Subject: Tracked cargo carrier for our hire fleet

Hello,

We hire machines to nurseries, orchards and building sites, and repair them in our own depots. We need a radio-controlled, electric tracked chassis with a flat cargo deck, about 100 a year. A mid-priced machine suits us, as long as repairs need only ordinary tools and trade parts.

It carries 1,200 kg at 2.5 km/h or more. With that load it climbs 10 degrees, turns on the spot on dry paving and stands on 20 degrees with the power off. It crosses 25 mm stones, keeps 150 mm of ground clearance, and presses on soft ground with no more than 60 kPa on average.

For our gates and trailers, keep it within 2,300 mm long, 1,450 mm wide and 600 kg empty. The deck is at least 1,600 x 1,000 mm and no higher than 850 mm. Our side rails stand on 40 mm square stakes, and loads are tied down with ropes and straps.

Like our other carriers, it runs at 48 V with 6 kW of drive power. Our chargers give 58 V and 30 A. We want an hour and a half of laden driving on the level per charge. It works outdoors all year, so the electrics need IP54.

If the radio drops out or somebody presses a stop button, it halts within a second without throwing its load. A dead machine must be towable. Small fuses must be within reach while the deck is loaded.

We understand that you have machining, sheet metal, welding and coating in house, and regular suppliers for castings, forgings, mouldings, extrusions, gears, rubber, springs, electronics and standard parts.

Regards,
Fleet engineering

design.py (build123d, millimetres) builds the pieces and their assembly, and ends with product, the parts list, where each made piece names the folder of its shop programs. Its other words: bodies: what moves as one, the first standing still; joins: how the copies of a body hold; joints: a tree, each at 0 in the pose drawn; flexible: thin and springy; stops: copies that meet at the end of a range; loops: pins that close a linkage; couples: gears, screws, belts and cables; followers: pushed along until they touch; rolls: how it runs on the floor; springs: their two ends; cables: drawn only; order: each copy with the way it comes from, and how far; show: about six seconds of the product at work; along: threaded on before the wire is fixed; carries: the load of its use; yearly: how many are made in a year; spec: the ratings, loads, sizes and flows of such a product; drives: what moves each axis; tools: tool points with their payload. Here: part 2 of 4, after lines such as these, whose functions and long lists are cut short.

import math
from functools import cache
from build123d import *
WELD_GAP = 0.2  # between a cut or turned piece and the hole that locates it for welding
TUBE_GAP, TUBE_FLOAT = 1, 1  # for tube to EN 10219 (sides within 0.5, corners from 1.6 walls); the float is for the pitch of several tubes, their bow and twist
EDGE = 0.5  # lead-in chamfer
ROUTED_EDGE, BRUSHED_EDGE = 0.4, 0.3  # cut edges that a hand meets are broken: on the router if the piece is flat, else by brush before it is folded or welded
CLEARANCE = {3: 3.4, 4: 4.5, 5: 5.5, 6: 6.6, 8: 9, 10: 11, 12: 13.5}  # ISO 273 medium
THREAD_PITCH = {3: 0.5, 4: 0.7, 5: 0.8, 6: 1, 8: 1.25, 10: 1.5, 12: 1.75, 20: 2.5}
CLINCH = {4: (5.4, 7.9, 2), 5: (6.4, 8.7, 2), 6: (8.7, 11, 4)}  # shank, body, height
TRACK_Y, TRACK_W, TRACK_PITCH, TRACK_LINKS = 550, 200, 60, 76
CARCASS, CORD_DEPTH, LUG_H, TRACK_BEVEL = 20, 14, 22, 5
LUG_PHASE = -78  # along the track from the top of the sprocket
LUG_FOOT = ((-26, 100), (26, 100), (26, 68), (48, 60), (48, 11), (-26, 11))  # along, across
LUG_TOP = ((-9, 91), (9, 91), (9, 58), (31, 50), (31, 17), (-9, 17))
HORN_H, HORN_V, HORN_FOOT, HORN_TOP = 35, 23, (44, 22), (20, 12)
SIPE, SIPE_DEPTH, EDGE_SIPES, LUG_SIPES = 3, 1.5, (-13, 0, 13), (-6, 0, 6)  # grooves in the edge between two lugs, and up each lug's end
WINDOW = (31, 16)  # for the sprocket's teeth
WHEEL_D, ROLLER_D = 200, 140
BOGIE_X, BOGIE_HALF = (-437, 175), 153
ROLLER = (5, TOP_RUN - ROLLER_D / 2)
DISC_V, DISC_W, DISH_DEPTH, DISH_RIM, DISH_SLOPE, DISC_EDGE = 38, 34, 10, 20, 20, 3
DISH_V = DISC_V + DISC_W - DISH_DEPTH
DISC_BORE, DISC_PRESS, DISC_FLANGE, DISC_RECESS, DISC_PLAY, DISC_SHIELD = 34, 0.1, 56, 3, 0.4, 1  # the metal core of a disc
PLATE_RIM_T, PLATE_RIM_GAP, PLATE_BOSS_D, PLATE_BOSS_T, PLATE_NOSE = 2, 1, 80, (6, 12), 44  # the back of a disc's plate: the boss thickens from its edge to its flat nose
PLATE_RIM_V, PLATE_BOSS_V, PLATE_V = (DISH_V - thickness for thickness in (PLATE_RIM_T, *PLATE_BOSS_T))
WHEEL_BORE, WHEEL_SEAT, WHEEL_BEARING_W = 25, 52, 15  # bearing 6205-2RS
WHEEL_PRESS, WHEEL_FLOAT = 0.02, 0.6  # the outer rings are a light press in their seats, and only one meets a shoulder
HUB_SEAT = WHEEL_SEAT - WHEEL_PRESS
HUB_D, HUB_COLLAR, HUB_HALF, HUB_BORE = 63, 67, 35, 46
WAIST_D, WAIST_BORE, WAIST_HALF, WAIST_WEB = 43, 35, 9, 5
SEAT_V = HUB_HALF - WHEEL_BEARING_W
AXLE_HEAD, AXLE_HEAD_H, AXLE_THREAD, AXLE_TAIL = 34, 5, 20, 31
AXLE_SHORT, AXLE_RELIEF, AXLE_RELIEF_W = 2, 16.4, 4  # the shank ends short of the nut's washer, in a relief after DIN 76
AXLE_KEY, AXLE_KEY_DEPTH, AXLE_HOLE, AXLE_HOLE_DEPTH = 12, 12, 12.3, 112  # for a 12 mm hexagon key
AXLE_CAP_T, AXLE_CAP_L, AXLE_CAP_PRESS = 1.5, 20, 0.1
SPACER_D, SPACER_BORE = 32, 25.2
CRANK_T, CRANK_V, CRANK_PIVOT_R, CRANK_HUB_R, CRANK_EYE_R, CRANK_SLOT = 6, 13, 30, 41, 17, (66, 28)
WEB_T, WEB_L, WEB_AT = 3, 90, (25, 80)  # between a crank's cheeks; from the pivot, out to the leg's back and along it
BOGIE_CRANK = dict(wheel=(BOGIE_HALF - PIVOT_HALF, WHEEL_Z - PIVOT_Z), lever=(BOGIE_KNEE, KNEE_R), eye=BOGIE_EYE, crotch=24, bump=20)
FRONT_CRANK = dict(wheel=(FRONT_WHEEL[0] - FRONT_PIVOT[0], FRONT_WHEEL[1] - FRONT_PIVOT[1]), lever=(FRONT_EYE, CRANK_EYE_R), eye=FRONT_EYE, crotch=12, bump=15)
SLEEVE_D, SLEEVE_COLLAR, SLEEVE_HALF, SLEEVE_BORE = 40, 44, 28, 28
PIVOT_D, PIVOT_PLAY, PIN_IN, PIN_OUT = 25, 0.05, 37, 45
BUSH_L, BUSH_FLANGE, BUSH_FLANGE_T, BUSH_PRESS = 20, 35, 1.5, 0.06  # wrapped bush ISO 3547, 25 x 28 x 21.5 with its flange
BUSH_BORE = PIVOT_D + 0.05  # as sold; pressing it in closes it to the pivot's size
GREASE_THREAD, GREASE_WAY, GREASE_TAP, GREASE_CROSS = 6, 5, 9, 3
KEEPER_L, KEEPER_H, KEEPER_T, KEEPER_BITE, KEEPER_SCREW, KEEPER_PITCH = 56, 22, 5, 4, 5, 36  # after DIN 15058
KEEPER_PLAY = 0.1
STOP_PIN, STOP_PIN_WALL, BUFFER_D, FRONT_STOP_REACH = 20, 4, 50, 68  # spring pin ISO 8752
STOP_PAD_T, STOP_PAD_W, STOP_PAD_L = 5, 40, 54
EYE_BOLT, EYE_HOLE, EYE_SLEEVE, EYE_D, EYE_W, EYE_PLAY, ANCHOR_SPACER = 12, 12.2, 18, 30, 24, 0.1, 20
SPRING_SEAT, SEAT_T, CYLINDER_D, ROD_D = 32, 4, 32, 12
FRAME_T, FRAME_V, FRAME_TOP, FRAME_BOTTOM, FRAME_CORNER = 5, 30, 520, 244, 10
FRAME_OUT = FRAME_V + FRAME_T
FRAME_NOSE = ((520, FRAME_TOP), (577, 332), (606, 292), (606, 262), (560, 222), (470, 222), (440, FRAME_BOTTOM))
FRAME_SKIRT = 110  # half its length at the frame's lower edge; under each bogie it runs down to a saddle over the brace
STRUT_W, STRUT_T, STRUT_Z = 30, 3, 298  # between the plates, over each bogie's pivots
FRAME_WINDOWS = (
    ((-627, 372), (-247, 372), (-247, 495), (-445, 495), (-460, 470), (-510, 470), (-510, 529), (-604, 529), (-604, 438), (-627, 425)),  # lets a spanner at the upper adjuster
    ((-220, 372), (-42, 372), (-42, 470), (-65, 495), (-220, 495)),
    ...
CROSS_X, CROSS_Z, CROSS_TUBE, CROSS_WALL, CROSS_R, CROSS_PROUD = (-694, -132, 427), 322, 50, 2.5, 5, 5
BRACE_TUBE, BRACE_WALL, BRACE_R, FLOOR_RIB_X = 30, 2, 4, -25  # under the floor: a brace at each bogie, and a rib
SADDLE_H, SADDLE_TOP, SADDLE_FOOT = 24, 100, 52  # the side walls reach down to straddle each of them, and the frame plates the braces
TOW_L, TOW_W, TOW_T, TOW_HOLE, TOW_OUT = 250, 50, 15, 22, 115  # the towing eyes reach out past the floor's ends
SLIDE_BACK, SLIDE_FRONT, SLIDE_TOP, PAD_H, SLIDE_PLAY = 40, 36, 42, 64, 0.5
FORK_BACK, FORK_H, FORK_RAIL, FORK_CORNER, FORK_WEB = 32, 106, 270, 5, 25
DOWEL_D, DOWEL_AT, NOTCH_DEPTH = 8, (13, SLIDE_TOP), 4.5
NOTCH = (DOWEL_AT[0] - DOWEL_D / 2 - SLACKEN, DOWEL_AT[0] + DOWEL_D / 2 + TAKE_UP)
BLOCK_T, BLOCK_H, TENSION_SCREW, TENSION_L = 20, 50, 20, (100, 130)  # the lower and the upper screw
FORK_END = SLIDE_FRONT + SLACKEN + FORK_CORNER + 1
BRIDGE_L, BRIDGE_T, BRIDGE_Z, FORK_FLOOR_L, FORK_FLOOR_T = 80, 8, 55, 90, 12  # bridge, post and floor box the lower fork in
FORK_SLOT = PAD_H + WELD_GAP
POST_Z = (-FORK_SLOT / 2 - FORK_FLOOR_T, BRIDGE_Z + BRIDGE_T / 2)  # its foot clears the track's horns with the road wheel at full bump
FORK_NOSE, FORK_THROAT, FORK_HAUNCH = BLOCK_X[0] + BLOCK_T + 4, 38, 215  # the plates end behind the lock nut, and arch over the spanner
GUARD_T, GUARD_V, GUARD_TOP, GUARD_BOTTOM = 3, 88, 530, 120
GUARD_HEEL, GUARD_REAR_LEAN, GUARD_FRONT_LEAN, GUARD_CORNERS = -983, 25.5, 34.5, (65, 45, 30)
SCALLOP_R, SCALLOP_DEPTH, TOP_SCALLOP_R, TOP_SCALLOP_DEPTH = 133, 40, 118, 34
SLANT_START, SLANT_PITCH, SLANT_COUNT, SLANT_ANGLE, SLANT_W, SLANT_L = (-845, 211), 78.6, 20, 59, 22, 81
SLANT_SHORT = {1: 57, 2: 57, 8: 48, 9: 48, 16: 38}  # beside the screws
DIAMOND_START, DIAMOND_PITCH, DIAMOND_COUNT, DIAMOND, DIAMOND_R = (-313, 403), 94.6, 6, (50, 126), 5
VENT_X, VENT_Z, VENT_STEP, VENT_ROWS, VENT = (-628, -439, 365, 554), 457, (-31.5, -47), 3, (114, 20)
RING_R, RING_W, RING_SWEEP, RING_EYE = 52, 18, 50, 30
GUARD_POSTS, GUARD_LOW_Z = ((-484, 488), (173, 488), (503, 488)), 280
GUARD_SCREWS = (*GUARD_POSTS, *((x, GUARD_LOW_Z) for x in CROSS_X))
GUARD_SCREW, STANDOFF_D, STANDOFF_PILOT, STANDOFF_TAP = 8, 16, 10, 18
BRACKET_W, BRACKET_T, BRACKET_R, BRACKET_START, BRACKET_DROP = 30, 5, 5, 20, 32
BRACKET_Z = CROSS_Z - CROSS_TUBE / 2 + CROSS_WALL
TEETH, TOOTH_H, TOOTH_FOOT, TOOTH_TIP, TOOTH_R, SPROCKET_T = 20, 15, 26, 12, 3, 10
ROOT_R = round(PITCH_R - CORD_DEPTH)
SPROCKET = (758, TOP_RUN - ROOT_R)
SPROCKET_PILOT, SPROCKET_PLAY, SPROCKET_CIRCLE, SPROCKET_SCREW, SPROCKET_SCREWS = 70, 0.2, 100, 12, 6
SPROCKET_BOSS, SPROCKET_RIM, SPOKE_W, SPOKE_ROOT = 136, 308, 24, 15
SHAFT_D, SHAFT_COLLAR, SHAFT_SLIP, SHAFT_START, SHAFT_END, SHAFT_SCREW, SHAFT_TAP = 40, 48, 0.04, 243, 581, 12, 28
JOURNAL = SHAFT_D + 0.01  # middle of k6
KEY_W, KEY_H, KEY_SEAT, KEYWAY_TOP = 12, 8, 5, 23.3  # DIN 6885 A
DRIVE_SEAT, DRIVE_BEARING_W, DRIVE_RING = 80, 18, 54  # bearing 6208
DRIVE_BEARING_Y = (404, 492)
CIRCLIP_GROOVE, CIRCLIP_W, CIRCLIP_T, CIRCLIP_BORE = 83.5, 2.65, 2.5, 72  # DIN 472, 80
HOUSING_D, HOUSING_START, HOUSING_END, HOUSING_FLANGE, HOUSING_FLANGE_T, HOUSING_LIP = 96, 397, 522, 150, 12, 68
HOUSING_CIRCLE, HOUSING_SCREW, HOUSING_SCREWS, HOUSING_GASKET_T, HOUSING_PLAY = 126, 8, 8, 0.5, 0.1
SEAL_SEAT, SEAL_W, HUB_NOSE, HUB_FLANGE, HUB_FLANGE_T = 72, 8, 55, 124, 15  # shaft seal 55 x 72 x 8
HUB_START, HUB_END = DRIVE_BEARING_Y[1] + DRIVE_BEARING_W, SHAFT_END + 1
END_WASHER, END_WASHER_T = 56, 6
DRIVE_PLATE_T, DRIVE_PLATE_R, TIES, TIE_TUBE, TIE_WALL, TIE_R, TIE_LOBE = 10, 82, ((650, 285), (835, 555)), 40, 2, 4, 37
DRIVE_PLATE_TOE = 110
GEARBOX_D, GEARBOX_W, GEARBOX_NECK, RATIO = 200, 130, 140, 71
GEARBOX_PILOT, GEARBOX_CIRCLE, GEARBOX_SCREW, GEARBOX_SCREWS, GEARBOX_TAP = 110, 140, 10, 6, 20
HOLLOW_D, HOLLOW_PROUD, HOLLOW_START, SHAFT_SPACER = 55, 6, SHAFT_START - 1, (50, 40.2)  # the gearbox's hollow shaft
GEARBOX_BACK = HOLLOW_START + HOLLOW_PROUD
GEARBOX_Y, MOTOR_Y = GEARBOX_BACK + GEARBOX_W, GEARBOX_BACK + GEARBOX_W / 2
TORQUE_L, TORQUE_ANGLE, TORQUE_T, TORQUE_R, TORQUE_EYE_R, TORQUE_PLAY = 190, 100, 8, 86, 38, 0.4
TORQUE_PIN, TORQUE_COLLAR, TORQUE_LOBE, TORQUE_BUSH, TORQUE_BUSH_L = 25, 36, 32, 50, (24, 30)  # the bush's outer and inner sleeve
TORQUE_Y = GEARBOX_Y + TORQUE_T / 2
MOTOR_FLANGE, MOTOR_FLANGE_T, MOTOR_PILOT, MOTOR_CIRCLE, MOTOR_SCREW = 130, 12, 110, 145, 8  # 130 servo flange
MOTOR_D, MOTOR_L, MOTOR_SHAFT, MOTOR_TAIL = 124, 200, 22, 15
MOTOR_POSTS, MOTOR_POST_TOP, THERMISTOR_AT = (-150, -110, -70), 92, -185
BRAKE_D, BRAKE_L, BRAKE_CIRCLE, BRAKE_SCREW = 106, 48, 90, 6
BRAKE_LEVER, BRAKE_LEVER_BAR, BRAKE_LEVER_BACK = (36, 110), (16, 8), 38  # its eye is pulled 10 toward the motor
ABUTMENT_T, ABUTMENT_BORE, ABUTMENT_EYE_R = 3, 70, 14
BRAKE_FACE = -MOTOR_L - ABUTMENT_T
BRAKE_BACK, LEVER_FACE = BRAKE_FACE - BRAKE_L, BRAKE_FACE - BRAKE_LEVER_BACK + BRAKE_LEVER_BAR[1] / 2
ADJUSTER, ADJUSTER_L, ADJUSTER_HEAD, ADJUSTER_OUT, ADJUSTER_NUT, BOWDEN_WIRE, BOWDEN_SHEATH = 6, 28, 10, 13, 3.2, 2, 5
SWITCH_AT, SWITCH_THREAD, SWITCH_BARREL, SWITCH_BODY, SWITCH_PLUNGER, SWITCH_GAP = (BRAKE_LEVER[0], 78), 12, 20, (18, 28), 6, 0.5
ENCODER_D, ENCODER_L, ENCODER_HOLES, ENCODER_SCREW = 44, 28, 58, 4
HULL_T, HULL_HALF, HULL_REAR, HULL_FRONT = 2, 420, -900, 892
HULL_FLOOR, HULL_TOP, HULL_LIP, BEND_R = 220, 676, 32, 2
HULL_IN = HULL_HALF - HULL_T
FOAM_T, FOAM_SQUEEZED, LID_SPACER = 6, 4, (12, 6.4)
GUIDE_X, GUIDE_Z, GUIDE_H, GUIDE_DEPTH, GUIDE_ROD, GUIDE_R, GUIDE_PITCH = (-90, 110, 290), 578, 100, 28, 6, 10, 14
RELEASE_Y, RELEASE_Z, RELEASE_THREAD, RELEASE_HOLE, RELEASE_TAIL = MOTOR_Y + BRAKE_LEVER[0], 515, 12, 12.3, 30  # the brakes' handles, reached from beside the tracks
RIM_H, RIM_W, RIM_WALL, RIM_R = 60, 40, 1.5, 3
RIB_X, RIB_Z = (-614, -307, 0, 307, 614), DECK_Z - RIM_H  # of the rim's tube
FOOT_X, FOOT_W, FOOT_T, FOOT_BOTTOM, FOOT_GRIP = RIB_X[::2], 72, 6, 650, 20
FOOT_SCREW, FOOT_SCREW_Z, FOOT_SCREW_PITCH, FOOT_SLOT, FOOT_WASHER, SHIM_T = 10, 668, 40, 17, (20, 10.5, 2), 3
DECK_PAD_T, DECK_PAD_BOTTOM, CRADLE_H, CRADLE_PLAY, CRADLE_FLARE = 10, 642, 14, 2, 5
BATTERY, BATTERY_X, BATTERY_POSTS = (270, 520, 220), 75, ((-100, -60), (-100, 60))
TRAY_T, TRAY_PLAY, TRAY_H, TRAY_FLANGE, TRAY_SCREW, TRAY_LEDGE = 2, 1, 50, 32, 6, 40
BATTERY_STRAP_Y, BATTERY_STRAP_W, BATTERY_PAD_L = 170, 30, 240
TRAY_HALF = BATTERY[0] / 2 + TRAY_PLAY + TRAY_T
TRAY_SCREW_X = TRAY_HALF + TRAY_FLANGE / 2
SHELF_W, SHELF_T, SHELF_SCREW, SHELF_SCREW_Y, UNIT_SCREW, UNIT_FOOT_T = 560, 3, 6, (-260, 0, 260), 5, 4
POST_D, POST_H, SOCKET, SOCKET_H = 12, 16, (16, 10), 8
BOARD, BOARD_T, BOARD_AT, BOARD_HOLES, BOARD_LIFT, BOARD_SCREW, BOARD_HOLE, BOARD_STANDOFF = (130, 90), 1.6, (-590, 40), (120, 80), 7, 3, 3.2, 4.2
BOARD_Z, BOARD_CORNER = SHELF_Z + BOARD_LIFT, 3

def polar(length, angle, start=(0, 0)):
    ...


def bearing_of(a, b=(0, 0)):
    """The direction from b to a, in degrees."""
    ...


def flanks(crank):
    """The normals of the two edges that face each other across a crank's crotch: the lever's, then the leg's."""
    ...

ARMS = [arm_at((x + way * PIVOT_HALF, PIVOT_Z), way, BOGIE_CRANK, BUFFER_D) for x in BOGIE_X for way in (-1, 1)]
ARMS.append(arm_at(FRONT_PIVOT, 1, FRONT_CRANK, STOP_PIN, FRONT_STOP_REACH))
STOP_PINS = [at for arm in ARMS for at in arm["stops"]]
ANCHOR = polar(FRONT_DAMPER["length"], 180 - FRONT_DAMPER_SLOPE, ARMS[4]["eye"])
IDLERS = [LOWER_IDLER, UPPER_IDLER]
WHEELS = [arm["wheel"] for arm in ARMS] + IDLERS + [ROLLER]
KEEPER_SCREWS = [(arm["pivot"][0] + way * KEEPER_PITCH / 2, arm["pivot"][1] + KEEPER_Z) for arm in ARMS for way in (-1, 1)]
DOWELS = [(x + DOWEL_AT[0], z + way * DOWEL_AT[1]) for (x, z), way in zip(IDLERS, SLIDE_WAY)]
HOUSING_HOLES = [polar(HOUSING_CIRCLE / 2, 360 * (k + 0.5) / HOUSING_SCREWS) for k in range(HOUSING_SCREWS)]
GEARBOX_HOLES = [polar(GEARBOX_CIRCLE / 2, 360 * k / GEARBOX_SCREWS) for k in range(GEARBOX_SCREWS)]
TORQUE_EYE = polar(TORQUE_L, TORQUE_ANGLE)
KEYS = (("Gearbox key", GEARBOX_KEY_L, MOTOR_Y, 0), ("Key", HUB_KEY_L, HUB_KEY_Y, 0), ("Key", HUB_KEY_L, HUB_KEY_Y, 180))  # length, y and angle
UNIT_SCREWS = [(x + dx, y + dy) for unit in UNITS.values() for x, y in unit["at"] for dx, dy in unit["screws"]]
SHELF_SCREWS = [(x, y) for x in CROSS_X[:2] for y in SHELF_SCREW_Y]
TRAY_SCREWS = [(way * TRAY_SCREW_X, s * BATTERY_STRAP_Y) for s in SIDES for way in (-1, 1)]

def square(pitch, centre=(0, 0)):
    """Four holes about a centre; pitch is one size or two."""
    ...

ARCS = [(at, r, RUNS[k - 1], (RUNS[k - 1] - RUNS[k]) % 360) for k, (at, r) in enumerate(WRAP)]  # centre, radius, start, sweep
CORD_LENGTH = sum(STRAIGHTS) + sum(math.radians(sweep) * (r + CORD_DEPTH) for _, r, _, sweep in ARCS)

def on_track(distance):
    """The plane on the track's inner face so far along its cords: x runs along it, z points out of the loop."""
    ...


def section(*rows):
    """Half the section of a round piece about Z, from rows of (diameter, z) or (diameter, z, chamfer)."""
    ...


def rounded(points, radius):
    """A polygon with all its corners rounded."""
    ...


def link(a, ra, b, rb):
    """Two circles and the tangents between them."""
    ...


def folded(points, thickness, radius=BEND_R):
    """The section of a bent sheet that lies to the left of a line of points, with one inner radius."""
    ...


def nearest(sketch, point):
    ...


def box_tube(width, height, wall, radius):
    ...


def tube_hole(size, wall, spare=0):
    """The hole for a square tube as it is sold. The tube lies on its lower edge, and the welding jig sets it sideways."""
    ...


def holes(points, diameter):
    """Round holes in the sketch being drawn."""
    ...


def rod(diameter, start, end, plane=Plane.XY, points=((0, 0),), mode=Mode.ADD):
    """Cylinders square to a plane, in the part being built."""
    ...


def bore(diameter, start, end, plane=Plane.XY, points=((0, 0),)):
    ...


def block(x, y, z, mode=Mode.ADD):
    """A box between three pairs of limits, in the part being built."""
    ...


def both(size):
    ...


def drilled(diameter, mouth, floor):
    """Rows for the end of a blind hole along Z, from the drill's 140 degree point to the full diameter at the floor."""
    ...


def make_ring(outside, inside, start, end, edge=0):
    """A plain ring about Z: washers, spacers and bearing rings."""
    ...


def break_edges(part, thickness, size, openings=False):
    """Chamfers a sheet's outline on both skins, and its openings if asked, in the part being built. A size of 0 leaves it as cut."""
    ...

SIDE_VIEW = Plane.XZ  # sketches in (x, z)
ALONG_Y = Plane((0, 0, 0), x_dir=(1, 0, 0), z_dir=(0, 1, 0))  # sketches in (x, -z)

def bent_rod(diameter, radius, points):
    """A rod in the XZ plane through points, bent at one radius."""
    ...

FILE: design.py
def make_drive_plate():
    """Backs the side wall behind the bearing housing. Its toe on the front wall and the two ties take the track's pull, its upper lobe the gearbox's torque."""
    ties = [(x - SPROCKET[0], z - SPROCKET[1]) for x, z in TIES]
    with BuildPart() as part:
        with BuildSketch():
            Rectangle(HULL_FRONT - HULL_T - SPROCKET[0], DRIVE_PLATE_TOE, align=(Align.MIN, Align.CENTER))
            for at, radius in (*((tie, TIE_LOBE) for tie in ties), (TORQUE_EYE, TORQUE_LOBE)):
                add(link((0, 0), DRIVE_PLATE_R, at, radius))
            with Locations(*ties):
                add(tube_hole(TIE_TUBE, TIE_WALL), mode=Mode.SUBTRACT)
            holes([TORQUE_EYE], TORQUE_PIN + WELD_GAP)
        extrude(amount=DRIVE_PLATE_T / 2, both=True)
        bore(HOUSING_D, *both(DRIVE_PLATE_T))
        bore(HOUSING_SCREW, *both(DRIVE_PLATE_T), points=HOUSING_HOLES)
    return part.part


def make_torque_pin():
    """z is y. It is welded into the drive plate; a screw clamps the torque arm's bush against its collar."""
    collar, plate = TORQUE_Y + TORQUE_BUSH_L[1] / 2, HULL_IN - DRIVE_PLATE_T
    tip, end, shank = collar - TORQUE_BUSH_L[1] + 1, HULL_IN - 2, TORQUE_PIN - HOUSING_PLAY
    with BuildPart() as part:
        revolve(section(
            (0, end), (TORQUE_PIN, end, EDGE), (TORQUE_PIN, plate), (TORQUE_COLLAR, plate), (TORQUE_COLLAR, collar), (shank, collar), (shank, tip, 1), (SHAFT_SCREW, tip),
            *tapped(SHAFT_SCREW, tip, tip + SHAFT_TAP)), Axis.Z)
    return part.part


def make_deck_pad():
    """On the outside of the hull. A deck rib drops between its flared ears on to the seat, which is the origin."""
    half, gap = FOOT_W / 2, RIM_W / 2 + CRADLE_PLAY
    right = ((half, DECK_PAD_BOTTOM - RIB_Z), (half, CRADLE_H), (gap + CRADLE_FLARE, CRADLE_H), (gap, CRADLE_FLARE), (gap, 0))
    with BuildPart() as part:
        with BuildSketch():
            add(rounded((*right, *((-x, z) for x, z in right[::-1])), CRADLE_PLAY))
            holes([(at, FOOT_SCREW_Z - RIB_Z) for at in both(FOOT_SCREW_PITCH)], FOOT_SCREW)
        extrude(amount=DECK_PAD_T / 2, both=True)
    return part.part


def make_cable_guide():
    low, high = both(GUIDE_H)
    return bent_rod(GUIDE_ROD, GUIDE_R, ((-HULL_T, high), (GUIDE_DEPTH, high), (GUIDE_DEPTH, low), (-HULL_T, low)))


def make_battery_tray():
    reach, half_y = TRAY_HALF + TRAY_FLANGE, BATTERY[1] / 2 + TRAY_PLAY + TRAY_T
    inset = BEND_R + 2 * TRAY_T
    with BuildPart() as part:
        trough = folded(((-reach, TRAY_H - TRAY_T), (-TRAY_HALF, TRAY_H - TRAY_T), (-TRAY_HALF, 0), (TRAY_HALF, 0), (TRAY_HALF, TRAY_H - TRAY_T), (reach, TRAY_H - TRAY_T)), TRAY_T)
        extrude(SIDE_VIEW * trough, half_y - inset, both=True)
        ends = folded(((-half_y, TRAY_H / 2), (-half_y, 0), (half_y, 0), (half_y, TRAY_H / 2)), TRAY_T)
        extrude(Plane.YZ * ends, TRAY_HALF - inset, both=True)
        with BuildSketch():
            RectangleRounded(BATTERY[0] - 2 * TRAY_LEDGE, BATTERY[1] - 2 * TRAY_LEDGE, 20)
        extrude(amount=TRAY_T, mode=Mode.SUBTRACT)
        bore(CLINCH[TRAY_SCREW][0], TRAY_H - TRAY_T, TRAY_H, points=TRAY_SCREWS)
    return part.part


def make_battery_strap():
    reach, inside, top = TRAY_HALF + TRAY_FLANGE, TRAY_HALF - TRAY_T + TRAY_PLAY, TRAY_T + BATTERY[2] + FOAM_SQUEEZED - TRAY_H
    with BuildPart() as part:
        extrude(SIDE_VIEW * folded(((-reach, 0), (-inside, 0), (-inside, top), (inside, top), (inside, 0), (reach, 0)), TRAY_T), BATTERY_STRAP_W / 2, both=True)
        bore(CLEARANCE[TRAY_SCREW], 0, TRAY_T, points=[(at, 0) for at in both(2 * TRAY_SCREW_X)])
    return part.part


def make_battery_pad():
    with BuildPart() as part:
        with BuildSketch():
            RectangleRounded(BATTERY_PAD_L, BATTERY_STRAP_W, 3)
        extrude(amount=FOAM_T)
    return part.part


def make_shelf():
    """Carries the electrics and spreads the controllers' heat."""
    rear, front = CROSS_X[0] - CROSS_TUBE / 2, CROSS_X[1] + CROSS_TUBE / 2
    with BuildPart() as part:
        with BuildSketch():
            with Locations(((rear + front) / 2, 0)):
                RectangleRounded(front - rear, SHELF_W, 10)
            holes(SHELF_SCREWS, CLEARANCE[SHELF_SCREW])
            holes(UNIT_SCREWS, CLINCH[UNIT_SCREW][0])
            holes(square(BOARD_HOLES, BOARD_AT), BOARD_STANDOFF)
        extrude(amount=SHELF_T)
    return part.part


def make_control_board():
    with BuildPart() as part:
        with BuildSketch():
            RectangleRounded(*BOARD, BOARD_CORNER)
            holes(square(BOARD_HOLES), BOARD_HOLE)
        extrude(amount=BOARD_T)
    return part.part


# Track frames and guards

def frame_sketch():
    """What the inner and the outer frame plate share, in (x, z)."""
    (low_x, low_z), (high_x, high_z) = IDLERS
    fork, near, foot = FORK_H / 2, SADDLE_FOOT / 2, HULL_FLOOR - SADDLE_H
    skirts = [(x + along, z) for x in BOGIE_X for along, z in ((-FRAME_SKIRT, FRAME_BOTTOM), (-near, foot), (near, foot), (FRAME_SKIRT, FRAME_BOTTOM))]
    outline = (
        (low_x - FORK_BACK, low_z + POST_Z[0]), (low_x + FORK_NOSE, low_z + POST_Z[0]), (low_x + FORK_NOSE, low_z + FORK_THROAT), (low_x + FORK_HAUNCH, FRAME_BOTTOM),
        *skirts, *FRAME_NOSE[::-1], (high_x + FORK_RAIL + 30, FRAME_TOP), (high_x + FORK_RAIL, high_z + fork), (high_x - FORK_BACK, high_z + fork), (high_x - FORK_BACK, high_z - fork),
        (low_x + 22, low_z + fork + 40), (low_x - FORK_BACK, low_z + fork),
    )
    with BuildSketch() as sketch:
        add(rounded(outline, FRAME_CORNER))
        for window in FRAME_WINDOWS:
            add(rounded(window, FRAME_CORNER), mode=Mode.SUBTRACT)
        with Locations(*IDLERS):
            RectangleRounded(2 * FORK_END, FORK_SLOT, FORK_CORNER, mode=Mode.SUBTRACT)
        with Locations(*((x, CROSS_Z) for x in CROSS_X)):
            add(tube_hole(CROSS_TUBE, CROSS_WALL, TUBE_FLOAT), mode=Mode.SUBTRACT)
        with Locations(*((x, HULL_FLOOR - BRACE_TUBE / 2) for x in BOGIE_X)):  # welded to the brace's top and flanks, on both faces
            RectangleRounded(BRACE_TUBE + TUBE_GAP + TUBE_FLOAT, BRACE_TUBE, 1.6 * BRACE_WALL, mode=Mode.SUBTRACT)
        holes([ROLLER], HUB_D + WELD_GAP)
        holes([arm["pivot"] for arm in ARMS], PIVOT_D)
        holes(STOP_PINS, STOP_PIN)
        holes([ANCHOR], EYE_HOLE)
        holes(DOWELS, DOWEL_D)
    return sketch.sketch


def make_inner_frame():
    with BuildPart() as part:
        extrude(frame_sketch(), FRAME_T / 2, both=True)
    return part.part


def make_outer_frame():
    with BuildPart() as part:
        extrude(frame_sketch(), FRAME_T / 2, both=True)
        bore(STANDOFF_PILOT + WELD_GAP, *both(FRAME_T), points=GUARD_POSTS)
        bore(KEEPER_SCREW, *both(FRAME_T), points=KEEPER_SCREWS)
    return part.part


def floor_tube(half):
    with BuildPart() as part:
        extrude(box_tube(BRACE_TUBE, BRACE_TUBE, BRACE_WALL, BRACE_R), half, both=True)
    return part.part


def make_frame_brace():
    """Along Z, under the floor from one track frame to the other: it takes the side forces of skid steering past the hull's sheet."""
    return floor_tube(TRACK_Y + FRAME_OUT + CROSS_PROUD)


def make_floor_rib():
    """Carries the battery's rear edge, as the front brace does the other."""
    return floor_tube(HULL_HALF + CROSS_PROUD)


def make_towing_eye():
    """Lies under a corner of the floor and the edge of a side wall, and takes a shackle past the floor's end."""
    with BuildPart() as part:
        with BuildSketch():
            RectangleRounded(TOW_L, TOW_W, 10)
            holes([((TOW_L - TOW_W) / 2, 0)], TOW_HOLE)
        extrude(amount=TOW_T)
    return part.part


def make_frame_strut():
    """Joins the frame plates over the pivots of a bogie, so that both take the side thrust of its arms."""
    with BuildPart() as part:
        Box(STRUT_W, STRUT_T, 2 * FRAME_V)
    return part.part


def make_fork_bridge():
    """Joins the frame plates over the lower idler's slide."""
    with BuildPart() as part:
        Box(BRIDGE_L, BRIDGE_T, 2 * FRAME_V)
    return part.part


def make_fork_floor():
    """Ties the lower prongs to each other and to the thrust post. It takes the slide's push when the idler is dragged sideways in a turn."""
    with BuildPart() as part:
        Box(FORK_FLOOR_L, FORK_FLOOR_T, 2 * FRAME_V)
    return part.part


def make_guard_standoff():
    """z is v. The pilot is welded into the outer frame plate."""
    start = FRAME_OUT - FRAME_T + 1
    with BuildPart() as part:
        revolve(section(
            (0, start), (STANDOFF_PILOT, start, EDGE), (STANDOFF_PILOT, FRAME_OUT), (STANDOFF_D, FRAME_OUT), (STANDOFF_D, GUARD_V, EDGE), (GUARD_SCREW, GUARD_V),
            *tapped(GUARD_SCREW, GUARD_V, GUARD_V - STANDOFF_TAP)), Axis.Z)
    return part.part


def make_guard_bracket():
    """x is v. It lies in the mouth of a cross member and turns down outside the wheels, which rise behind it."""
    with BuildPart() as part:
        angle = folded(((GUARD_V, -BRACKET_DROP), (GUARD_V, BRACKET_T), (BRACKET_START, BRACKET_T)), BRACKET_T, BRACKET_R)
        extrude(SIDE_VIEW * angle, BRACKET_W / 2, both=True)
        bore(GUARD_SCREW, GUARD_V - BRACKET_T, GUARD_V, Plane.YZ, [(0, GUARD_LOW_Z - BRACKET_Z)])
    return part.part


def tapped(thread, mouth, end):
    """Rows from the end of a blind thread to the point of its tap drill, three pitches deeper."""
    core = round(thread - THREAD_PITCH[thread] + 0.01, 1)
    return (thread, end), (core, end), *drilled(core, mouth, end + math.copysign(3 * THREAD_PITCH[thread], end - mouth))[::-1]


def make_guard(edge=ROUTED_EDGE):
    height, nose_r = GUARD_TOP - GUARD_BOTTOM, GUARD_TOP - SPROCKET[1]
    nose = polar(nose_r, -GUARD_FRONT_LEAN, SPROCKET)
    heel, shoulder = (GUARD_HEEL, GUARD_BOTTOM), (GUARD_HEEL + height * math.tan(math.radians(GUARD_REAR_LEAN)), GUARD_TOP)
    toe = (nose[0] - (nose[1] - GUARD_BOTTOM) * math.tan(math.radians(GUARD_FRONT_LEAN)), GUARD_BOTTOM)
    diamond = rounded(((DIAMOND[0] / 2, 0), (0, DIAMOND[1] / 2), (-DIAMOND[0] / 2, 0), (0, -DIAMOND[1] / 2)), DIAMOND_R)
    with BuildPart() as part:
        with BuildSketch() as sketch:
            Polygon(heel, toe, nose, (SPROCKET[0], GUARD_TOP), shoulder, align=None)
            with Locations(SPROCKET):
                Circle(nose_r)
            for corner, radius in zip((heel, shoulder, toe), GUARD_CORNERS):
                fillet(nearest(sketch, corner), radius)
            holes([(x, GUARD_BOTTOM + SCALLOP_DEPTH - SCALLOP_R) for x, _ in WHEELS[:4]], 2 * SCALLOP_R)
            holes([(ROLLER[0], GUARD_TOP - TOP_SCALLOP_DEPTH + TOP_SCALLOP_R)], 2 * TOP_SCALLOP_R)
            for k in range(SLANT_COUNT):
                length = SLANT_SHORT.get(k, SLANT_L)
                with Locations(polar(length / 2, SLANT_ANGLE, (SLANT_START[0] + k * SLANT_PITCH, SLANT_START[1]))):
                    SlotCenterToCenter(length, SLANT_W, rotation=SLANT_ANGLE, mode=Mode.SUBTRACT)
            with Locations(*((DIAMOND_START[0] + k * DIAMOND_PITCH, DIAMOND_START[1]) for k in range(DIAMOND_COUNT))):
                add(diamond, mode=Mode.SUBTRACT)
            with Locations(*((x + row * VENT_STEP[0], VENT_Z + row * VENT_STEP[1]) for x in VENT_X for row in range(VENT_ROWS))):
                SlotOverall(*VENT, mode=Mode.SUBTRACT)
            for middle in range(45, 360, 90):
                SlotArc(Edge.make_three_point_arc(*(polar(RING_R, middle + k * RING_SWEEP / 2, SPROCKET) for k in (-1, 0, 1))), RING_W, mode=Mode.SUBTRACT)
            holes([SPROCKET], RING_EYE)
            holes(GUARD_SCREWS, CLEARANCE[GUARD_SCREW])
        extrude(amount=GUARD_T / 2, both=True)
        break_edges(part, GUARD_T, edge, openings=True)
    return part.part


# Wheels; z is v

def dish(diameter):
    """The diameters of a disc's dish, at its rim and at its floor."""
    rim = diameter - 2 * DISH_RIM * diameter / WHEEL_D
    return rim, rim - 2 * DISH_SLOPE


def boss_cone(diameter):
    """Rows for the cone on which a plate's boss meets its disc, from the edge inward."""
    return (PLATE_BOSS_D * diameter / WHEEL_D, PLATE_BOSS_V), (PLATE_NOSE, PLATE_V)


def disc(diameter):
    """Recessed behind for its bush's flange, and in the dish for its plate."""
    face, recess, (rim, floor) = DISC_V + DISC_W, DISC_FLANGE + DISC_PLAY, dish(diameter)
    cone, under = boss_cone(diameter), PLATE_RIM_V - PLATE_RIM_GAP
    pocket = cone[0][0] + 2 * DISC_PLAY
    with BuildPart() as part:
        revolve(section(
            (DISC_BORE, DISC_V + DISC_RECESS, EDGE), (recess, DISC_V + DISC_RECESS), (recess, DISC_V), (diameter, DISC_V, DISC_EDGE), (diameter, face, DISC_EDGE),
            (rim, face), (floor, DISH_V), (floor, under), (pocket, under), (pocket, PLATE_BOSS_V), *cone, (DISC_BORE, PLATE_V, EDGE)), Axis.Z)
    return part.part


def make_wheel_disc():
    return disc(WHEEL_D)


def make_roller_disc():
    return disc(ROLLER_D)


def make_disc_bush():
    """Takes the nut's clamp through the disc. Its flange holds the disc square and shields the bearing's seal."""
    inside, barrel, flange, seat = WHEEL_BORE + EYE_PLAY, DISC_BORE + DISC_PRESS, HUB_HALF + DISC_SHIELD, DISC_V + DISC_RECESS
    with BuildPart() as part:
        revolve(section(
            (inside, HUB_HALF, EDGE), (SPACER_D, HUB_HALF), (SPACER_D, flange), (DISC_FLANGE, flange, EDGE), (DISC_FLANGE, seat),
            (barrel, seat), (barrel, PLATE_V, EDGE), (inside, PLATE_V, EDGE)), Axis.Z)
    return part.part


def disc_plate(diameter):
    """The dish's floor. Its boss lies on the bush, and keeps the disc against the flange when a turn drags the wheel sideways; its thin rim stands free."""
    outside, inside, cone = dish(diameter)[1] - 2 * DISC_PLAY, WHEEL_BORE + DISC_PLAY, boss_cone(diameter)
    with BuildPart() as part:
        revolve(section((inside, DISH_V), (outside, DISH_V), (outside, PLATE_RIM_V), (cone[0][0], PLATE_RIM_V), *cone, (inside, PLATE_V)), Axis.Z)
    return part.part


def make_wheel_plate():
    return disc_plate(WHEEL_D)


def make_roller_plate():
    return disc_plate(ROLLER_D)


def make_axle():
    """A key in its head holds it while the nut draws plates, bushes, inner rings and spacer together, metal on metal."""
    shoulder, tip, top = AXLE_SHORT - DISH_V, -DISH_V - AXLE_TAIL, DISH_V + AXLE_HEAD_H
    with BuildPart() as part:
        revolve(section(
            (0, tip), (AXLE_THREAD, tip, 2), (AXLE_THREAD, shoulder - AXLE_RELIEF_W), (AXLE_RELIEF, shoulder - AXLE_RELIEF_W), (AXLE_RELIEF, shoulder),
            (WHEEL_BORE, shoulder, EDGE), (WHEEL_BORE, DISH_V), (AXLE_HEAD, DISH_V), (AXLE_HEAD, top, 1), (AXLE_HOLE, top), *drilled(AXLE_HOLE, top, top - AXLE_HOLE_DEPTH)[::-1]), Axis.Z)
        hexagon(AXLE_KEY, top - AXLE_KEY_DEPTH, top, Mode.SUBTRACT)
    return part.part


def make_axle_cap():
    """Keeps mud out of the axle's socket."""
    seat, plug = DISH_V + AXLE_HEAD_H, AXLE_HOLE + AXLE_CAP_PRESS
    with BuildPart() as part:
        revolve(section((0, seat - AXLE_CAP_L), (plug, seat - AXLE_CAP_L, 1), (plug, seat), (AXLE_HEAD, seat), (AXLE_HEAD, seat + AXLE_CAP_T, EDGE), (0, seat + AXLE_CAP_T)), Axis.Z)
    return part.part


def make_bearing_spacer():
    return make_ring(SPACER_D, SPACER_BORE, -SEAT_V, SEAT_V, EDGE)


def make_wheel_hub():
    """Waisted, to keep clear of the sprocket's teeth. The seat on +Z is the deeper one."""
    web = WAIST_HALF + WAIST_WEB
    upper, lower = (
        ((WAIST_BORE, web), (HUB_BORE, web), (HUB_BORE, seat), (HUB_SEAT, seat), (HUB_SEAT, HUB_HALF, 1), (HUB_D, HUB_HALF, EDGE), (HUB_D, CRANK_V),
         (HUB_COLLAR, CRANK_V), (HUB_COLLAR, WAIST_HALF), (WAIST_D, WAIST_HALF)) for seat in (SEAT_V - WHEEL_FLOAT, SEAT_V))
    with BuildPart() as part:
        revolve(section(*upper, *((d, -z, *edge) for d, z, *edge in lower[::-1])), Axis.Z)
    return part.part

# Suspension

def crank_plate(crank):
    """One cheek of a bell crank, about its pivot. A bogie's lever has a knee, which brings its buffer far out from the pivot."""
    (knee, knee_r), wheel, eye = crank["lever"], crank["wheel"], crank["eye"]
    with BuildPart() as part:
        with BuildSketch() as sketch:
            add(link((0, 0), CRANK_PIVOT_R, wheel, CRANK_HUB_R))
            add(link((0, 0), CRANK_PIVOT_R, knee, knee_r))
            fillet(nearest(sketch, polar(CRANK_PIVOT_R, sum(flanks(crank)) / 2)), crank["crotch"])
            if knee != eye:
                add(link(knee, knee_r, eye, CRANK_EYE_R))
                fillet(nearest(sketch, polar(knee_r, bearing_of(eye) + 90, knee)), crank["crotch"])
            with Locations(polar((math.hypot(*wheel) + (SLEEVE_D - HUB_D) / 2) / 2, bearing_of(wheel))):
                SlotOverall(*CRANK_SLOT, rotation=bearing_of(wheel), mode=Mode.SUBTRACT)
            holes([(0, 0)], SLEEVE_D + WELD_GAP)
            holes([wheel], HUB_D + WELD_GAP)
            holes([eye], EYE_HOLE)
        extrude(amount=CRANK_T / 2, both=True)
    return part.part


def make_bogie_cheek():
    return crank_plate(BOGIE_CRANK)


def make_front_cheek():
    return crank_plate(FRONT_CRANK)


def make_crank_web():
    """Closes the back of a crank's leg, so that both cheeks take the side drag of a turn as one channel."""
    with BuildPart() as part:
        Box(2 * CRANK_V, WEB_L, WEB_T)
    return part.part


def make_pivot_sleeve():
    half = ((SLEEVE_BORE, SLEEVE_HALF, 1.5), (SLEEVE_D, SLEEVE_HALF, EDGE), (SLEEVE_D, CRANK_V), (SLEEVE_COLLAR, CRANK_V))
    with BuildPart() as part:
        revolve(section(*half, *((d, -z, *edge) for d, z, *edge in half[::-1])), Axis.Z)
    return part.part


def make_pivot_bush():
    start, end, outside = SLEEVE_HALF - BUSH_L, SLEEVE_HALF + BUSH_FLANGE_T, SLEEVE_BORE + BUSH_PRESS
    with BuildPart() as part:
        revolve(section((BUSH_BORE, start, EDGE), (outside, start, EDGE), (outside, SLEEVE_HALF), (BUSH_FLANGE, SLEEVE_HALF), (BUSH_FLANGE, end), (BUSH_BORE, end, EDGE)), Axis.Z)
    return part.part


def make_pivot_pin():
    """Greased through its middle; the keeper lies in the slot on +Y."""
    diameter = PIVOT_D - PIVOT_PLAY
    with BuildPart() as part:
        revolve(section(
            (0, -PIN_IN), (diameter, -PIN_IN, 1), (diameter, PIN_OUT, 1), (GREASE_THREAD, PIN_OUT), (GREASE_THREAD, PIN_OUT - GREASE_TAP), (GREASE_WAY, PIN_OUT - GREASE_TAP),
            *drilled(GREASE_WAY, PIN_OUT, -GREASE_CROSS)[::-1]), Axis.Z)
        block(both(PIVOT_D), (PIVOT_D / 2 - KEEPER_BITE, PIVOT_D), (FRAME_OUT - KEEPER_PLAY, FRAME_OUT + KEEPER_T + KEEPER_PLAY), Mode.SUBTRACT)
        bore(GREASE_CROSS, 0, PIVOT_D, ALONG_Y)
    return part.part


def make_pin_keeper():
    with BuildPart() as part:
        with BuildSketch():
            RectangleRounded(KEEPER_L, KEEPER_H, 4)
            holes([(at, 0) for at in both(KEEPER_PITCH)], CLEARANCE[KEEPER_SCREW])
        extrude(amount=KEEPER_T / 2, both=True)
    return part.part


def make_stop_pad():
    """Welded across the edges of both cheeks."""
    with BuildPart() as part:
        Box(STOP_PAD_T, STOP_PAD_W, STOP_PAD_L)
    return part.part


def make_stop_pin():
    """Driven through both frame plates, flush, so that the wheels pass over its ends."""
    with BuildPart() as part:
        add(make_ring(STOP_PIN, STOP_PIN - 2 * STOP_PIN_WALL, -FRAME_OUT, FRAME_OUT, 1))
        block(both(2), (0, STOP_PIN), both(2 * FRAME_OUT), Mode.SUBTRACT)
    return part.part


def make_buffer():
    return make_ring(BUFFER_D, STOP_PIN, -FRAME_V, FRAME_V)


def make_eye_sleeve():
    """The bolt clamps it between the cheeks, and the damper's bushed eye turns on it."""
    return make_ring(EYE_SLEEVE, EYE_HOLE, -CRANK_V, CRANK_V, EDGE)


def make_anchor_spacer():
    return make_ring(ANCHOR_SPACER, EYE_HOLE, CRANK_V, FRAME_V, EDGE)


def damper_end(damper):
    """An eye about Y, its neck and the spring's seat, in the part being built."""
    rod(EYE_D, *both(EYE_W), ALONG_Y)
    rod(20, 0, SPRING_SEAT)
    rod(damper["spring"], SPRING_SEAT, SPRING_SEAT + SEAT_T)
    bore(EYE_SLEEVE + EYE_PLAY, *both(EYE_W), ALONG_Y)


def make_damper_body(damper):
    with BuildPart() as part:
        damper_end(damper)
        rod(CYLINDER_D, SPRING_SEAT, damper["cylinder"])
        bore(ROD_D + EYE_PLAY, SPRING_SEAT, damper["cylinder"])
    return part.part


def make_damper_rod(damper):
    with BuildPart() as part:
        damper_end(damper)
        rod(ROD_D, SPRING_SEAT, damper["length"] - damper["tip"])
    return part.part


def make_damper_spring(damper):
    wire = damper["wire"]
    height, radius = damper["length"] - 2 * (SPRING_SEAT + SEAT_T) - wire, (damper["spring"] - wire) / 2
    with BuildPart() as part:
        with BuildLine() as coil:
            Helix(height / damper["coils"], height, radius, center=(0, 0, wire / 2))
        with BuildSketch(Plane(coil.line @ 0, z_dir=coil.line % 0)):
            Circle(wire / 2)
        sweep(path=coil.line, is_frenet=True)
    return part.part


# Tensioners

def make_tension_slide():
    """Runs in the forks of the frame plates, with a flange between them. The dowel in the notch ends its travel."""
    length = (-SLIDE_BACK, SLIDE_FRONT)
    with BuildPart() as part:
        block(length, (0, SLIDE_TOP), both(2 * (FRAME_V - SLIDE_PLAY)))
        block(length, both(PAD_H - SLIDE_PLAY), both(2 * HUB_HALF))
        with BuildSketch():
            with Locations((sum(NOTCH) / 2, SLIDE_TOP)):
                RectangleRounded(NOTCH[1] - NOTCH[0], 2 * NOTCH_DEPTH, DOWEL_D / 2)
        extrude(amount=HUB_HALF, both=True, mode=Mode.SUBTRACT)
        upper, lower = (((HUB_BORE, seat), (HUB_SEAT, seat), (HUB_SEAT, HUB_HALF - 1), (HUB_SEAT + 2, HUB_HALF), (0, HUB_HALF)) for seat in (SEAT_V - WHEEL_FLOAT, SEAT_V))
        revolve(section(*upper, *((d, -z) for d, z in lower[::-1])), Axis.Z, mode=Mode.SUBTRACT)
    return part.part


def screw_block(height):
    with BuildPart() as part:
        block(both(2 * FRAME_V), height, both(BLOCK_T))
        bore(TENSION_SCREW, *both(BLOCK_T))
    return part.part


def make_thrust_block():
    return screw_block(both(BLOCK_H))


def make_thrust_post():
    """Stands between the lower fork's floor and bridge, and carries the screw's thrust up into the frame."""
    return screw_block(POST_Z)


# Drive; z is y, from the middle of the machine

def make_sprocket():
    foot = math.sqrt(ROOT_R ** 2 - (TOOTH_FOOT / 2) ** 2)
    tip = ROOT_R + TOOTH_H
    with BuildSketch() as tooth:
        Polygon((foot, -TOOTH_FOOT / 2), (tip, -TOOTH_TIP / 2), (tip, TOOTH_TIP / 2), (foot, TOOTH_FOOT / 2), align=None)
        fillet(tooth.vertices().group_by(Axis.X)[-1], TOOTH_R)
    with BuildSketch() as windows:
        Circle(SPROCKET_RIM / 2)
        holes([(0, 0)], SPROCKET_BOSS)
        with PolarLocations(ROOT_R / 2, SPROCKET_SCREWS, start_angle=180 / SPROCKET_SCREWS):
            Rectangle(ROOT_R, SPOKE_W, mode=Mode.SUBTRACT)
        fillet([corner for corner in windows.vertices() if abs(corner.Y) > 1], SPOKE_ROOT)
    with BuildPart() as part:
        with BuildSketch() as sketch:
            Circle(ROOT_R)
            with PolarLocations(0, TEETH):
                add(tooth.sketch)
            roots = [polar(ROOT_R, 360 * k / TEETH + way * bearing_of((foot, TOOTH_FOOT / 2))) for k in range(TEETH) for way in (-1, 1)]
            fillet([nearest(sketch, root) for root in roots], TOOTH_R)
            holes([(0, 0)], SPROCKET_PILOT)
            holes(sprocket_holes(), CLEARANCE[SPROCKET_SCREW])
            add(windows.sketch, mode=Mode.SUBTRACT)
        extrude(amount=SPROCKET_T / 2, both=True)
    return part.part


def sprocket_holes():
    return [polar(SPROCKET_CIRCLE / 2, 360 * (k + 0.5) / SPROCKET_SCREWS) for k in range(SPROCKET_SCREWS)]


def make_sprocket_hub():
    """Two keys drive it. Its nose carries the seal and clamps the outer bearing's inner ring."""
    face, pilot = TRACK_Y - SPROCKET_T / 2, SPROCKET_PILOT - SPROCKET_PLAY
    with BuildPart() as part:
        revolve(section(
            (SHAFT_D, HUB_START, EDGE), (HUB_NOSE, HUB_START, 1), (HUB_NOSE, face - HUB_FLANGE_T), (HUB_FLANGE, face - HUB_FLANGE_T, 1), (HUB_FLANGE, face, 1),
            (pilot, face), (pilot, HUB_END, 1), (SHAFT_D, HUB_END, EDGE)), Axis.Z)
        bore(SPROCKET_SCREW, face - HUB_FLANGE_T, face, points=sprocket_holes())
        block(both(2 * KEYWAY_TOP), both(KEY_W), (HUB_START, HUB_END), Mode.SUBTRACT)
    return part.part


def key_sketch(length, at=0):
    """A key's outline on the floor of its seat."""
    with BuildSketch(Plane((SHAFT_D / 2 - KEY_SEAT, 0, at), x_dir=(0, 0, 1), z_dir=(1, 0, 0))) as sketch:
        SlotOverall(length, KEY_W)
    return sketch.sketch


def make_key(length):
    with BuildPart() as part:
        extrude(key_sketch(length), KEY_H)
    return part.part


def make_drive_shaft():
    """The journals are 40 k6; the ends are eased so that hub and gearbox slide on."""
    inner, outer = DRIVE_BEARING_Y
    slip = SHAFT_D - SHAFT_SLIP
    with BuildPart() as part:
        revolve(section(
            *tapped(SHAFT_SCREW, SHAFT_START, SHAFT_START + SHAFT_TAP)[::-1], (SHAFT_SCREW, SHAFT_START),
            (slip, SHAFT_START, 1), (slip, inner - 1), (JOURNAL, inner), (JOURNAL, inner + DRIVE_BEARING_W), (SHAFT_COLLAR, inner + DRIVE_BEARING_W, EDGE),
            (SHAFT_COLLAR, outer, EDGE), (JOURNAL, outer), (JOURNAL, HUB_START - 1), (slip, HUB_START), (slip, SHAFT_END, 1), (SHAFT_SCREW, SHAFT_END),
            *tapped(SHAFT_SCREW, SHAFT_END, SHAFT_END - SHAFT_TAP)), Axis.Z)
        for _, length, at, angle in KEYS:
            extrude(Rot(Z=angle) * key_sketch(length, at), KEY_H, mode=Mode.SUBTRACT)
    return part.part


def make_drive_housing():
    flange, groove = HULL_HALF + HOUSING_GASKET_T, DRIVE_BEARING_Y[0] - CIRCLIP_W
    spigot, seal = HOUSING_D - HOUSING_PLAY, HOUSING_END - SEAL_W
    with BuildPart() as part:
        revolve(section(
            (DRIVE_SEAT, HOUSING_START, 1), (spigot, HOUSING_START, 1), (spigot, flange), (HOUSING_FLANGE, flange, 1), (HOUSING_FLANGE, flange + HOUSING_FLANGE_T, 1),
            (HOUSING_D, flange + HOUSING_FLANGE_T, 4), (HOUSING_D, HOUSING_END, 1), (SEAL_SEAT, HOUSING_END, 1), (SEAL_SEAT, seal), (HOUSING_LIP, seal),
            (HOUSING_LIP, HUB_START), (DRIVE_SEAT, HUB_START), (DRIVE_SEAT, DRIVE_BEARING_Y[0]), (CIRCLIP_GROOVE, DRIVE_BEARING_Y[0]), (CIRCLIP_GROOVE, groove), (DRIVE_SEAT, groove)), Axis.Z)
        bore(CLEARANCE[HOUSING_SCREW], flange, flange + HOUSING_FLANGE_T, points=HOUSING_HOLES)
    return part.part


def make_housing_gasket():
    with BuildPart() as part:
        with BuildSketch():
            Circle(HOUSING_FLANGE / 2)
            holes([(0, 0)], HOUSING_D + 1)
            holes(HOUSING_HOLES, CLEARANCE[HOUSING_SCREW])
        extrude(amount=HOUSING_GASKET_T)
    return part.part


def make_ring_spacer():
    """Between the outer rings of the two drive bearings."""
    return make_ring(DRIVE_SEAT - 0.2, CIRCLIP_BORE, DRIVE_BEARING_Y[0] + DRIVE_BEARING_W, DRIVE_BEARING_Y[1], EDGE)


def make_end_washer():
    return make_ring(END_WASHER, CLEARANCE[SHAFT_SCREW], 0, END_WASHER_T)


def make_shaft_spacer():
    """Between the gearbox's hollow shaft and the inner bearing's inner ring."""
    return make_ring(*SHAFT_SPACER, GEARBOX_Y + HOLLOW_PROUD, DRIVE_BEARING_Y[0], EDGE)


def make_torque_arm():
    """The gearbox rides on the drive shaft; this arm only keeps it from turning, through a rubber bush, so nothing has to be in line."""
    with BuildPart() as part:
        with BuildSketch():
            add(link((0, 0), TORQUE_R, TORQUE_EYE, TORQUE_EYE_R))
            holes([(0, 0)], GEARBOX_PILOT + TORQUE_PLAY)
            holes(GEARBOX_HOLES, CLEARANCE[GEARBOX_SCREW])
            holes([TORQUE_EYE], TORQUE_BUSH)
        extrude(amount=TORQUE_T / 2, both=True)
    return part.part


def make_cable_abutment():
    """Clamped between motor and brake, with Y up. It stops the Bowden cable's sheath in front of the release lever, and holds the switch that watches the lever."""
    with BuildPart() as part:
        with BuildSketch():
            add(link((0, 0), BRAKE_D / 2, BRAKE_LEVER, ABUTMENT_EYE_R))
            holes([(0, 0)], ABUTMENT_BORE)
            holes(brake_holes(), CLEARANCE[BRAKE_SCREW])
            holes([BRAKE_LEVER], CLEARANCE[ADJUSTER])
            holes([SWITCH_AT], RELEASE_HOLE)
        extrude(amount=ABUTMENT_T)
    return part.part


# Bought units, drawn to their outside sizes

def track_loop(offset):
    """The track's outline so far outside its inner face, in (x, z)."""
    with BuildSketch() as sketch:
        with BuildLine():
            for (at, r, start, sweep), (next_at, next_r, next_start, _) in zip(ARCS, ARCS[1:] + ARCS[:1]):
                arc = ThreePointArc(*(polar(r + offset, start - sweep * k / 2, at) for k in range(3)))
                Line(arc @ 1, polar(next_r + offset, next_start, next_at))
        make_face()
    return sketch.sketch


def make_track():
    """Staggered lugs outside, a guide horn on each steel core, left and right in turn, a window between cores."""
    pitch, sunk = CORD_LENGTH / TRACK_LINKS, 10
    cores = [on_track(LUG_PHASE + k * pitch) for k in range(TRACK_LINKS)]
    with BuildPart() as lug:
        for outline, height in ((LUG_TOP, CARCASS + LUG_H), (LUG_FOOT, CARCASS)):
            with BuildSketch(Plane.XY.offset(height)) as foot:
                Polygon(*outline[::-1], align=None)
                with Locations(*((at, outline[0][1]) for at in LUG_SIPES)):
                    Rectangle(SIPE, 2 * SIPE_DEPTH, mode=Mode.SUBTRACT)
        loft(ruled=True)
        extrude(foot.sketch, sunk, dir=(0, 0, -1))
    with BuildPart() as horn:
        with BuildSketch(Plane.XY.offset(3)):
            Rectangle(*HORN_FOOT)
        with BuildSketch(Plane.XY.offset(-HORN_H)):
            Rectangle(*HORN_TOP)
        loft(ruled=True)
    with BuildPart() as part:
        extrude(SIDE_VIEW * track_loop(CARCASS), TRACK_W / 2, both=True)
        extrude(SIDE_VIEW * track_loop(0), TRACK_W / 2, both=True, mode=Mode.SUBTRACT)
        chamfer([edge for side in part.faces().filter_by(Axis.Y) for edge in side.inner_wires()[0].edges()], TRACK_BEVEL)
        add([core * lug.part for core in cores[1::2]] + [core * lug.part.mirror(Plane.XZ) for core in cores[::2]])
        add([core * Pos(0, HORN_V * (-1) ** k) * horn.part for k, core in enumerate(cores)])
        with Locations(*(on_track(LUG_PHASE + (k + 0.5) * pitch) for k in range(TRACK_LINKS))):
            Box(*WINDOW, 2 * CARCASS + 4, mode=Mode.SUBTRACT)
        with Locations(*(on_track(LUG_PHASE + k * pitch + at) * Pos(0, TRACK_W / 2 * (-1) ** k) for k in range(TRACK_LINKS) for at in EDGE_SIPES)):
            Box(SIPE, 2 * SIPE_DEPTH, 2 * CARCASS + 4, mode=Mode.SUBTRACT)
    return part.part


GEAR_WHEEL, GEAR_PINION, GEAR_FACE = 160, 28, 20  # the last stage inside the gearbox
INPUT_PLANE = Plane((0, 0, MOTOR_Y), x_dir=(0, 1, 0), z_dir=(-1, 0, 0))


def motor_holes():
    return [polar(MOTOR_CIRCLE / 2, 45 + 90 * k) for k in range(4)]


def make_gearbox():
    """The case: output along +Z, the motor's flange toward -X."""
    wall = 12
    with BuildPart() as part:
        rod(GEARBOX_D, GEARBOX_BACK, GEARBOX_Y)
        fillet(part.edges().sort_by(Axis.Z)[0], 14)
        rod(GEARBOX_PILOT, GEARBOX_Y, GEARBOX_Y + 5)
        rod(MOTOR_PILOT + 8, 0, GEARBOX_NECK, INPUT_PLANE)
        with BuildSketch(INPUT_PLANE.offset(GEARBOX_NECK)):
            RectangleRounded(MOTOR_FLANGE, MOTOR_FLANGE, 10)
        extrude(amount=-18)
        bore(GEARBOX_D - 2 * wall, GEARBOX_BACK + wall, GEARBOX_Y - 2 * wall)
        bore(HOLLOW_D + 0.1, GEARBOX_BACK, GEARBOX_Y + 5)
        bore(40.1, 0, GEARBOX_NECK, INPUT_PLANE)
        bore(52.2, GEARBOX_NECK - 30.1, GEARBOX_NECK - 14.9, INPUT_PLANE)
        bore(MOTOR_PILOT + HOUSING_PLAY, GEARBOX_NECK - 6, GEARBOX_NECK, INPUT_PLANE)
        bore(MOTOR_SCREW, GEARBOX_NECK - 18, GEARBOX_NECK, INPUT_PLANE, motor_holes())
        bore(GEARBOX_SCREW, GEARBOX_Y - GEARBOX_TAP, GEARBOX_Y, points=GEARBOX_HOLES)
    return part.part


def make_gearbox_output():
    """The hollow shaft and its wheel."""
    face, ends = MOTOR_Y + GEAR_PINION / 2 + 0.5, (HOLLOW_START, GEARBOX_Y + HOLLOW_PROUD)
    with BuildPart() as part:
        add(make_ring(HOLLOW_D, SHAFT_D, *ends, 1))
        add(make_ring(GEAR_WHEEL, SHAFT_D, face, face + GEAR_FACE))
        block((0, KEYWAY_TOP), both(KEY_W), ends, Mode.SUBTRACT)
    return part.part


def make_torque_bush():
    with BuildPart() as part:
        add(make_ring(TORQUE_BUSH, TORQUE_PIN, *both(TORQUE_BUSH_L[0]), EDGE))
        add(make_ring(TORQUE_PIN + 7, TORQUE_PIN, *both(TORQUE_BUSH_L[1])))
    return part.part


def motor_key(start, end, mode):
    block((0, MOTOR_SHAFT / 2 + 2.5), both(6), (start, end), mode)


def make_gearbox_input():
    """Along the motor's Z, which starts at its flange and points into the gearbox."""
    with BuildPart() as part:
        rod(40, 7, GEARBOX_NECK - GEAR_WHEEL / 2 - 2)
        rod(52, 15, 30)
        rod(GEAR_PINION, 7, GEARBOX_NECK - GEAR_WHEEL / 2 + GEAR_FACE)
        bore(MOTOR_SHAFT, 7, 54)
        motor_key(7, 54, Mode.SUBTRACT)
    return part.part


def brake_holes():
    return [polar(BRAKE_CIRCLE / 2, 30 + 120 * k) for k in range(3)]


def make_motor():
    """Case and stator, with Y up. The socket behind the terminal box is the winding thermistor's."""
    with BuildPart() as part:
        with BuildSketch():
            RectangleRounded(MOTOR_FLANGE, MOTOR_FLANGE, 10)
        extrude(amount=-MOTOR_FLANGE_T)
        rod(MOTOR_D, -MOTOR_L, 0)
        rod(MOTOR_PILOT, 0, 5)
        block(both(44), (0, MOTOR_POST_TOP - POST_H), (MOTOR_POSTS[0] - 20, MOTOR_POSTS[-1] + 20))
        rod(POST_D, 0, MOTOR_POST_TOP, ALONG_Y, [(0, -at) for at in MOTOR_POSTS])
        block(both(SOCKET[0]), (0, MOTOR_D / 2 + SOCKET_H), [THERMISTOR_AT + at for at in both(SOCKET[1])])
        bore(71, 24 - MOTOR_L, -24)
        bore(MOTOR_SHAFT + 3.1, -MOTOR_L, 5)
        bore(CLEARANCE[MOTOR_SCREW], -MOTOR_FLANGE_T, 0, points=motor_holes())
        bore(BRAKE_SCREW, -MOTOR_L, 16 - MOTOR_L, points=brake_holes())
    return part.part


def make_motor_rotor():
    tail = BRAKE_BACK - 8
    with BuildPart() as part:
        rod(70, 24.2 - MOTOR_L, -24.2)
        rod(MOTOR_SHAFT + 3, BRAKE_FACE - 1, 6)
        rod(MOTOR_SHAFT, 6, 52)
        motor_key(12, 50, Mode.ADD)
        rod(MOTOR_TAIL, tail, -MOTOR_L)
        block((MOTOR_TAIL / 2 - 1.5, MOTOR_TAIL), both(MOTOR_TAIL), (tail, BRAKE_FACE - 1), Mode.SUBTRACT)
    return part.part


def make_brake():
    """Coil, springs, armature and hand-release lever, on the motor's tail."""
    back = BRAKE_BACK
    with BuildPart() as part:
        rod(BRAKE_D, back, BRAKE_FACE)
        block(both(SOCKET[0]), (0, BRAKE_D / 2 + SOCKET_H), [back + BRAKE_L / 2 + at for at in both(SOCKET[1])])
        with Locations((BRAKE_LEVER[0], 0, BRAKE_FACE - BRAKE_LEVER_BACK)):
            Box(BRAKE_LEVER_BAR[0], BRAKE_LEVER[1] + BRAKE_LEVER_BAR[1], BRAKE_LEVER_BAR[1], align=(Align.CENTER, Align.MIN, Align.CENTER))
        bore(78, BRAKE_FACE - 14.2, BRAKE_FACE - 4)
        bore(34, back, BRAKE_FACE)
        bore(BOWDEN_WIRE + EDGE, back, BRAKE_FACE, points=[BRAKE_LEVER])  # the wire's nipple lies behind this eye
        bore(CLEARANCE[BRAKE_SCREW], back, BRAKE_FACE, points=brake_holes())
        bore(ENCODER_SCREW, back, back + 10, points=[(at, 0) for at in both(ENCODER_HOLES)])
    return part.part


def make_release_switch():
    """Its plunger stands just clear of the brake's lever, which forces both contacts open before the brake lets go. The socket is on +X."""
    diameter, length = SWITCH_BODY
    with BuildPart() as part:
        hexagon(diameter, 0, 4)
        rod(diameter, 0, length)
        rod(SWITCH_THREAD, -SWITCH_BARREL, 0)
        rod(SWITCH_PLUNGER, LEVER_FACE + MOTOR_L + SWITCH_GAP, 0)
        rod(SOCKET[1], 0, diameter / 2 + SOCKET_H, Plane.YZ, [(0, length / 2)])
    return part.part


def make_cable_adjuster():
    """A hollow screw: the sheath's ferrule bottoms in its head, and the wire runs on through it to the lever."""
    with BuildPart() as part:
        hexagon(HEXAGON[ADJUSTER][0], 0, ADJUSTER_HEAD)
        rod(ADJUSTER, -ADJUSTER_L, 0)
        bore(BOWDEN_SHEATH + 1, ADJUSTER_HEAD / 4, ADJUSTER_HEAD)
        bore(BOWDEN_WIRE + EDGE, -ADJUSTER_L, ADJUSTER_HEAD)
    return part.part
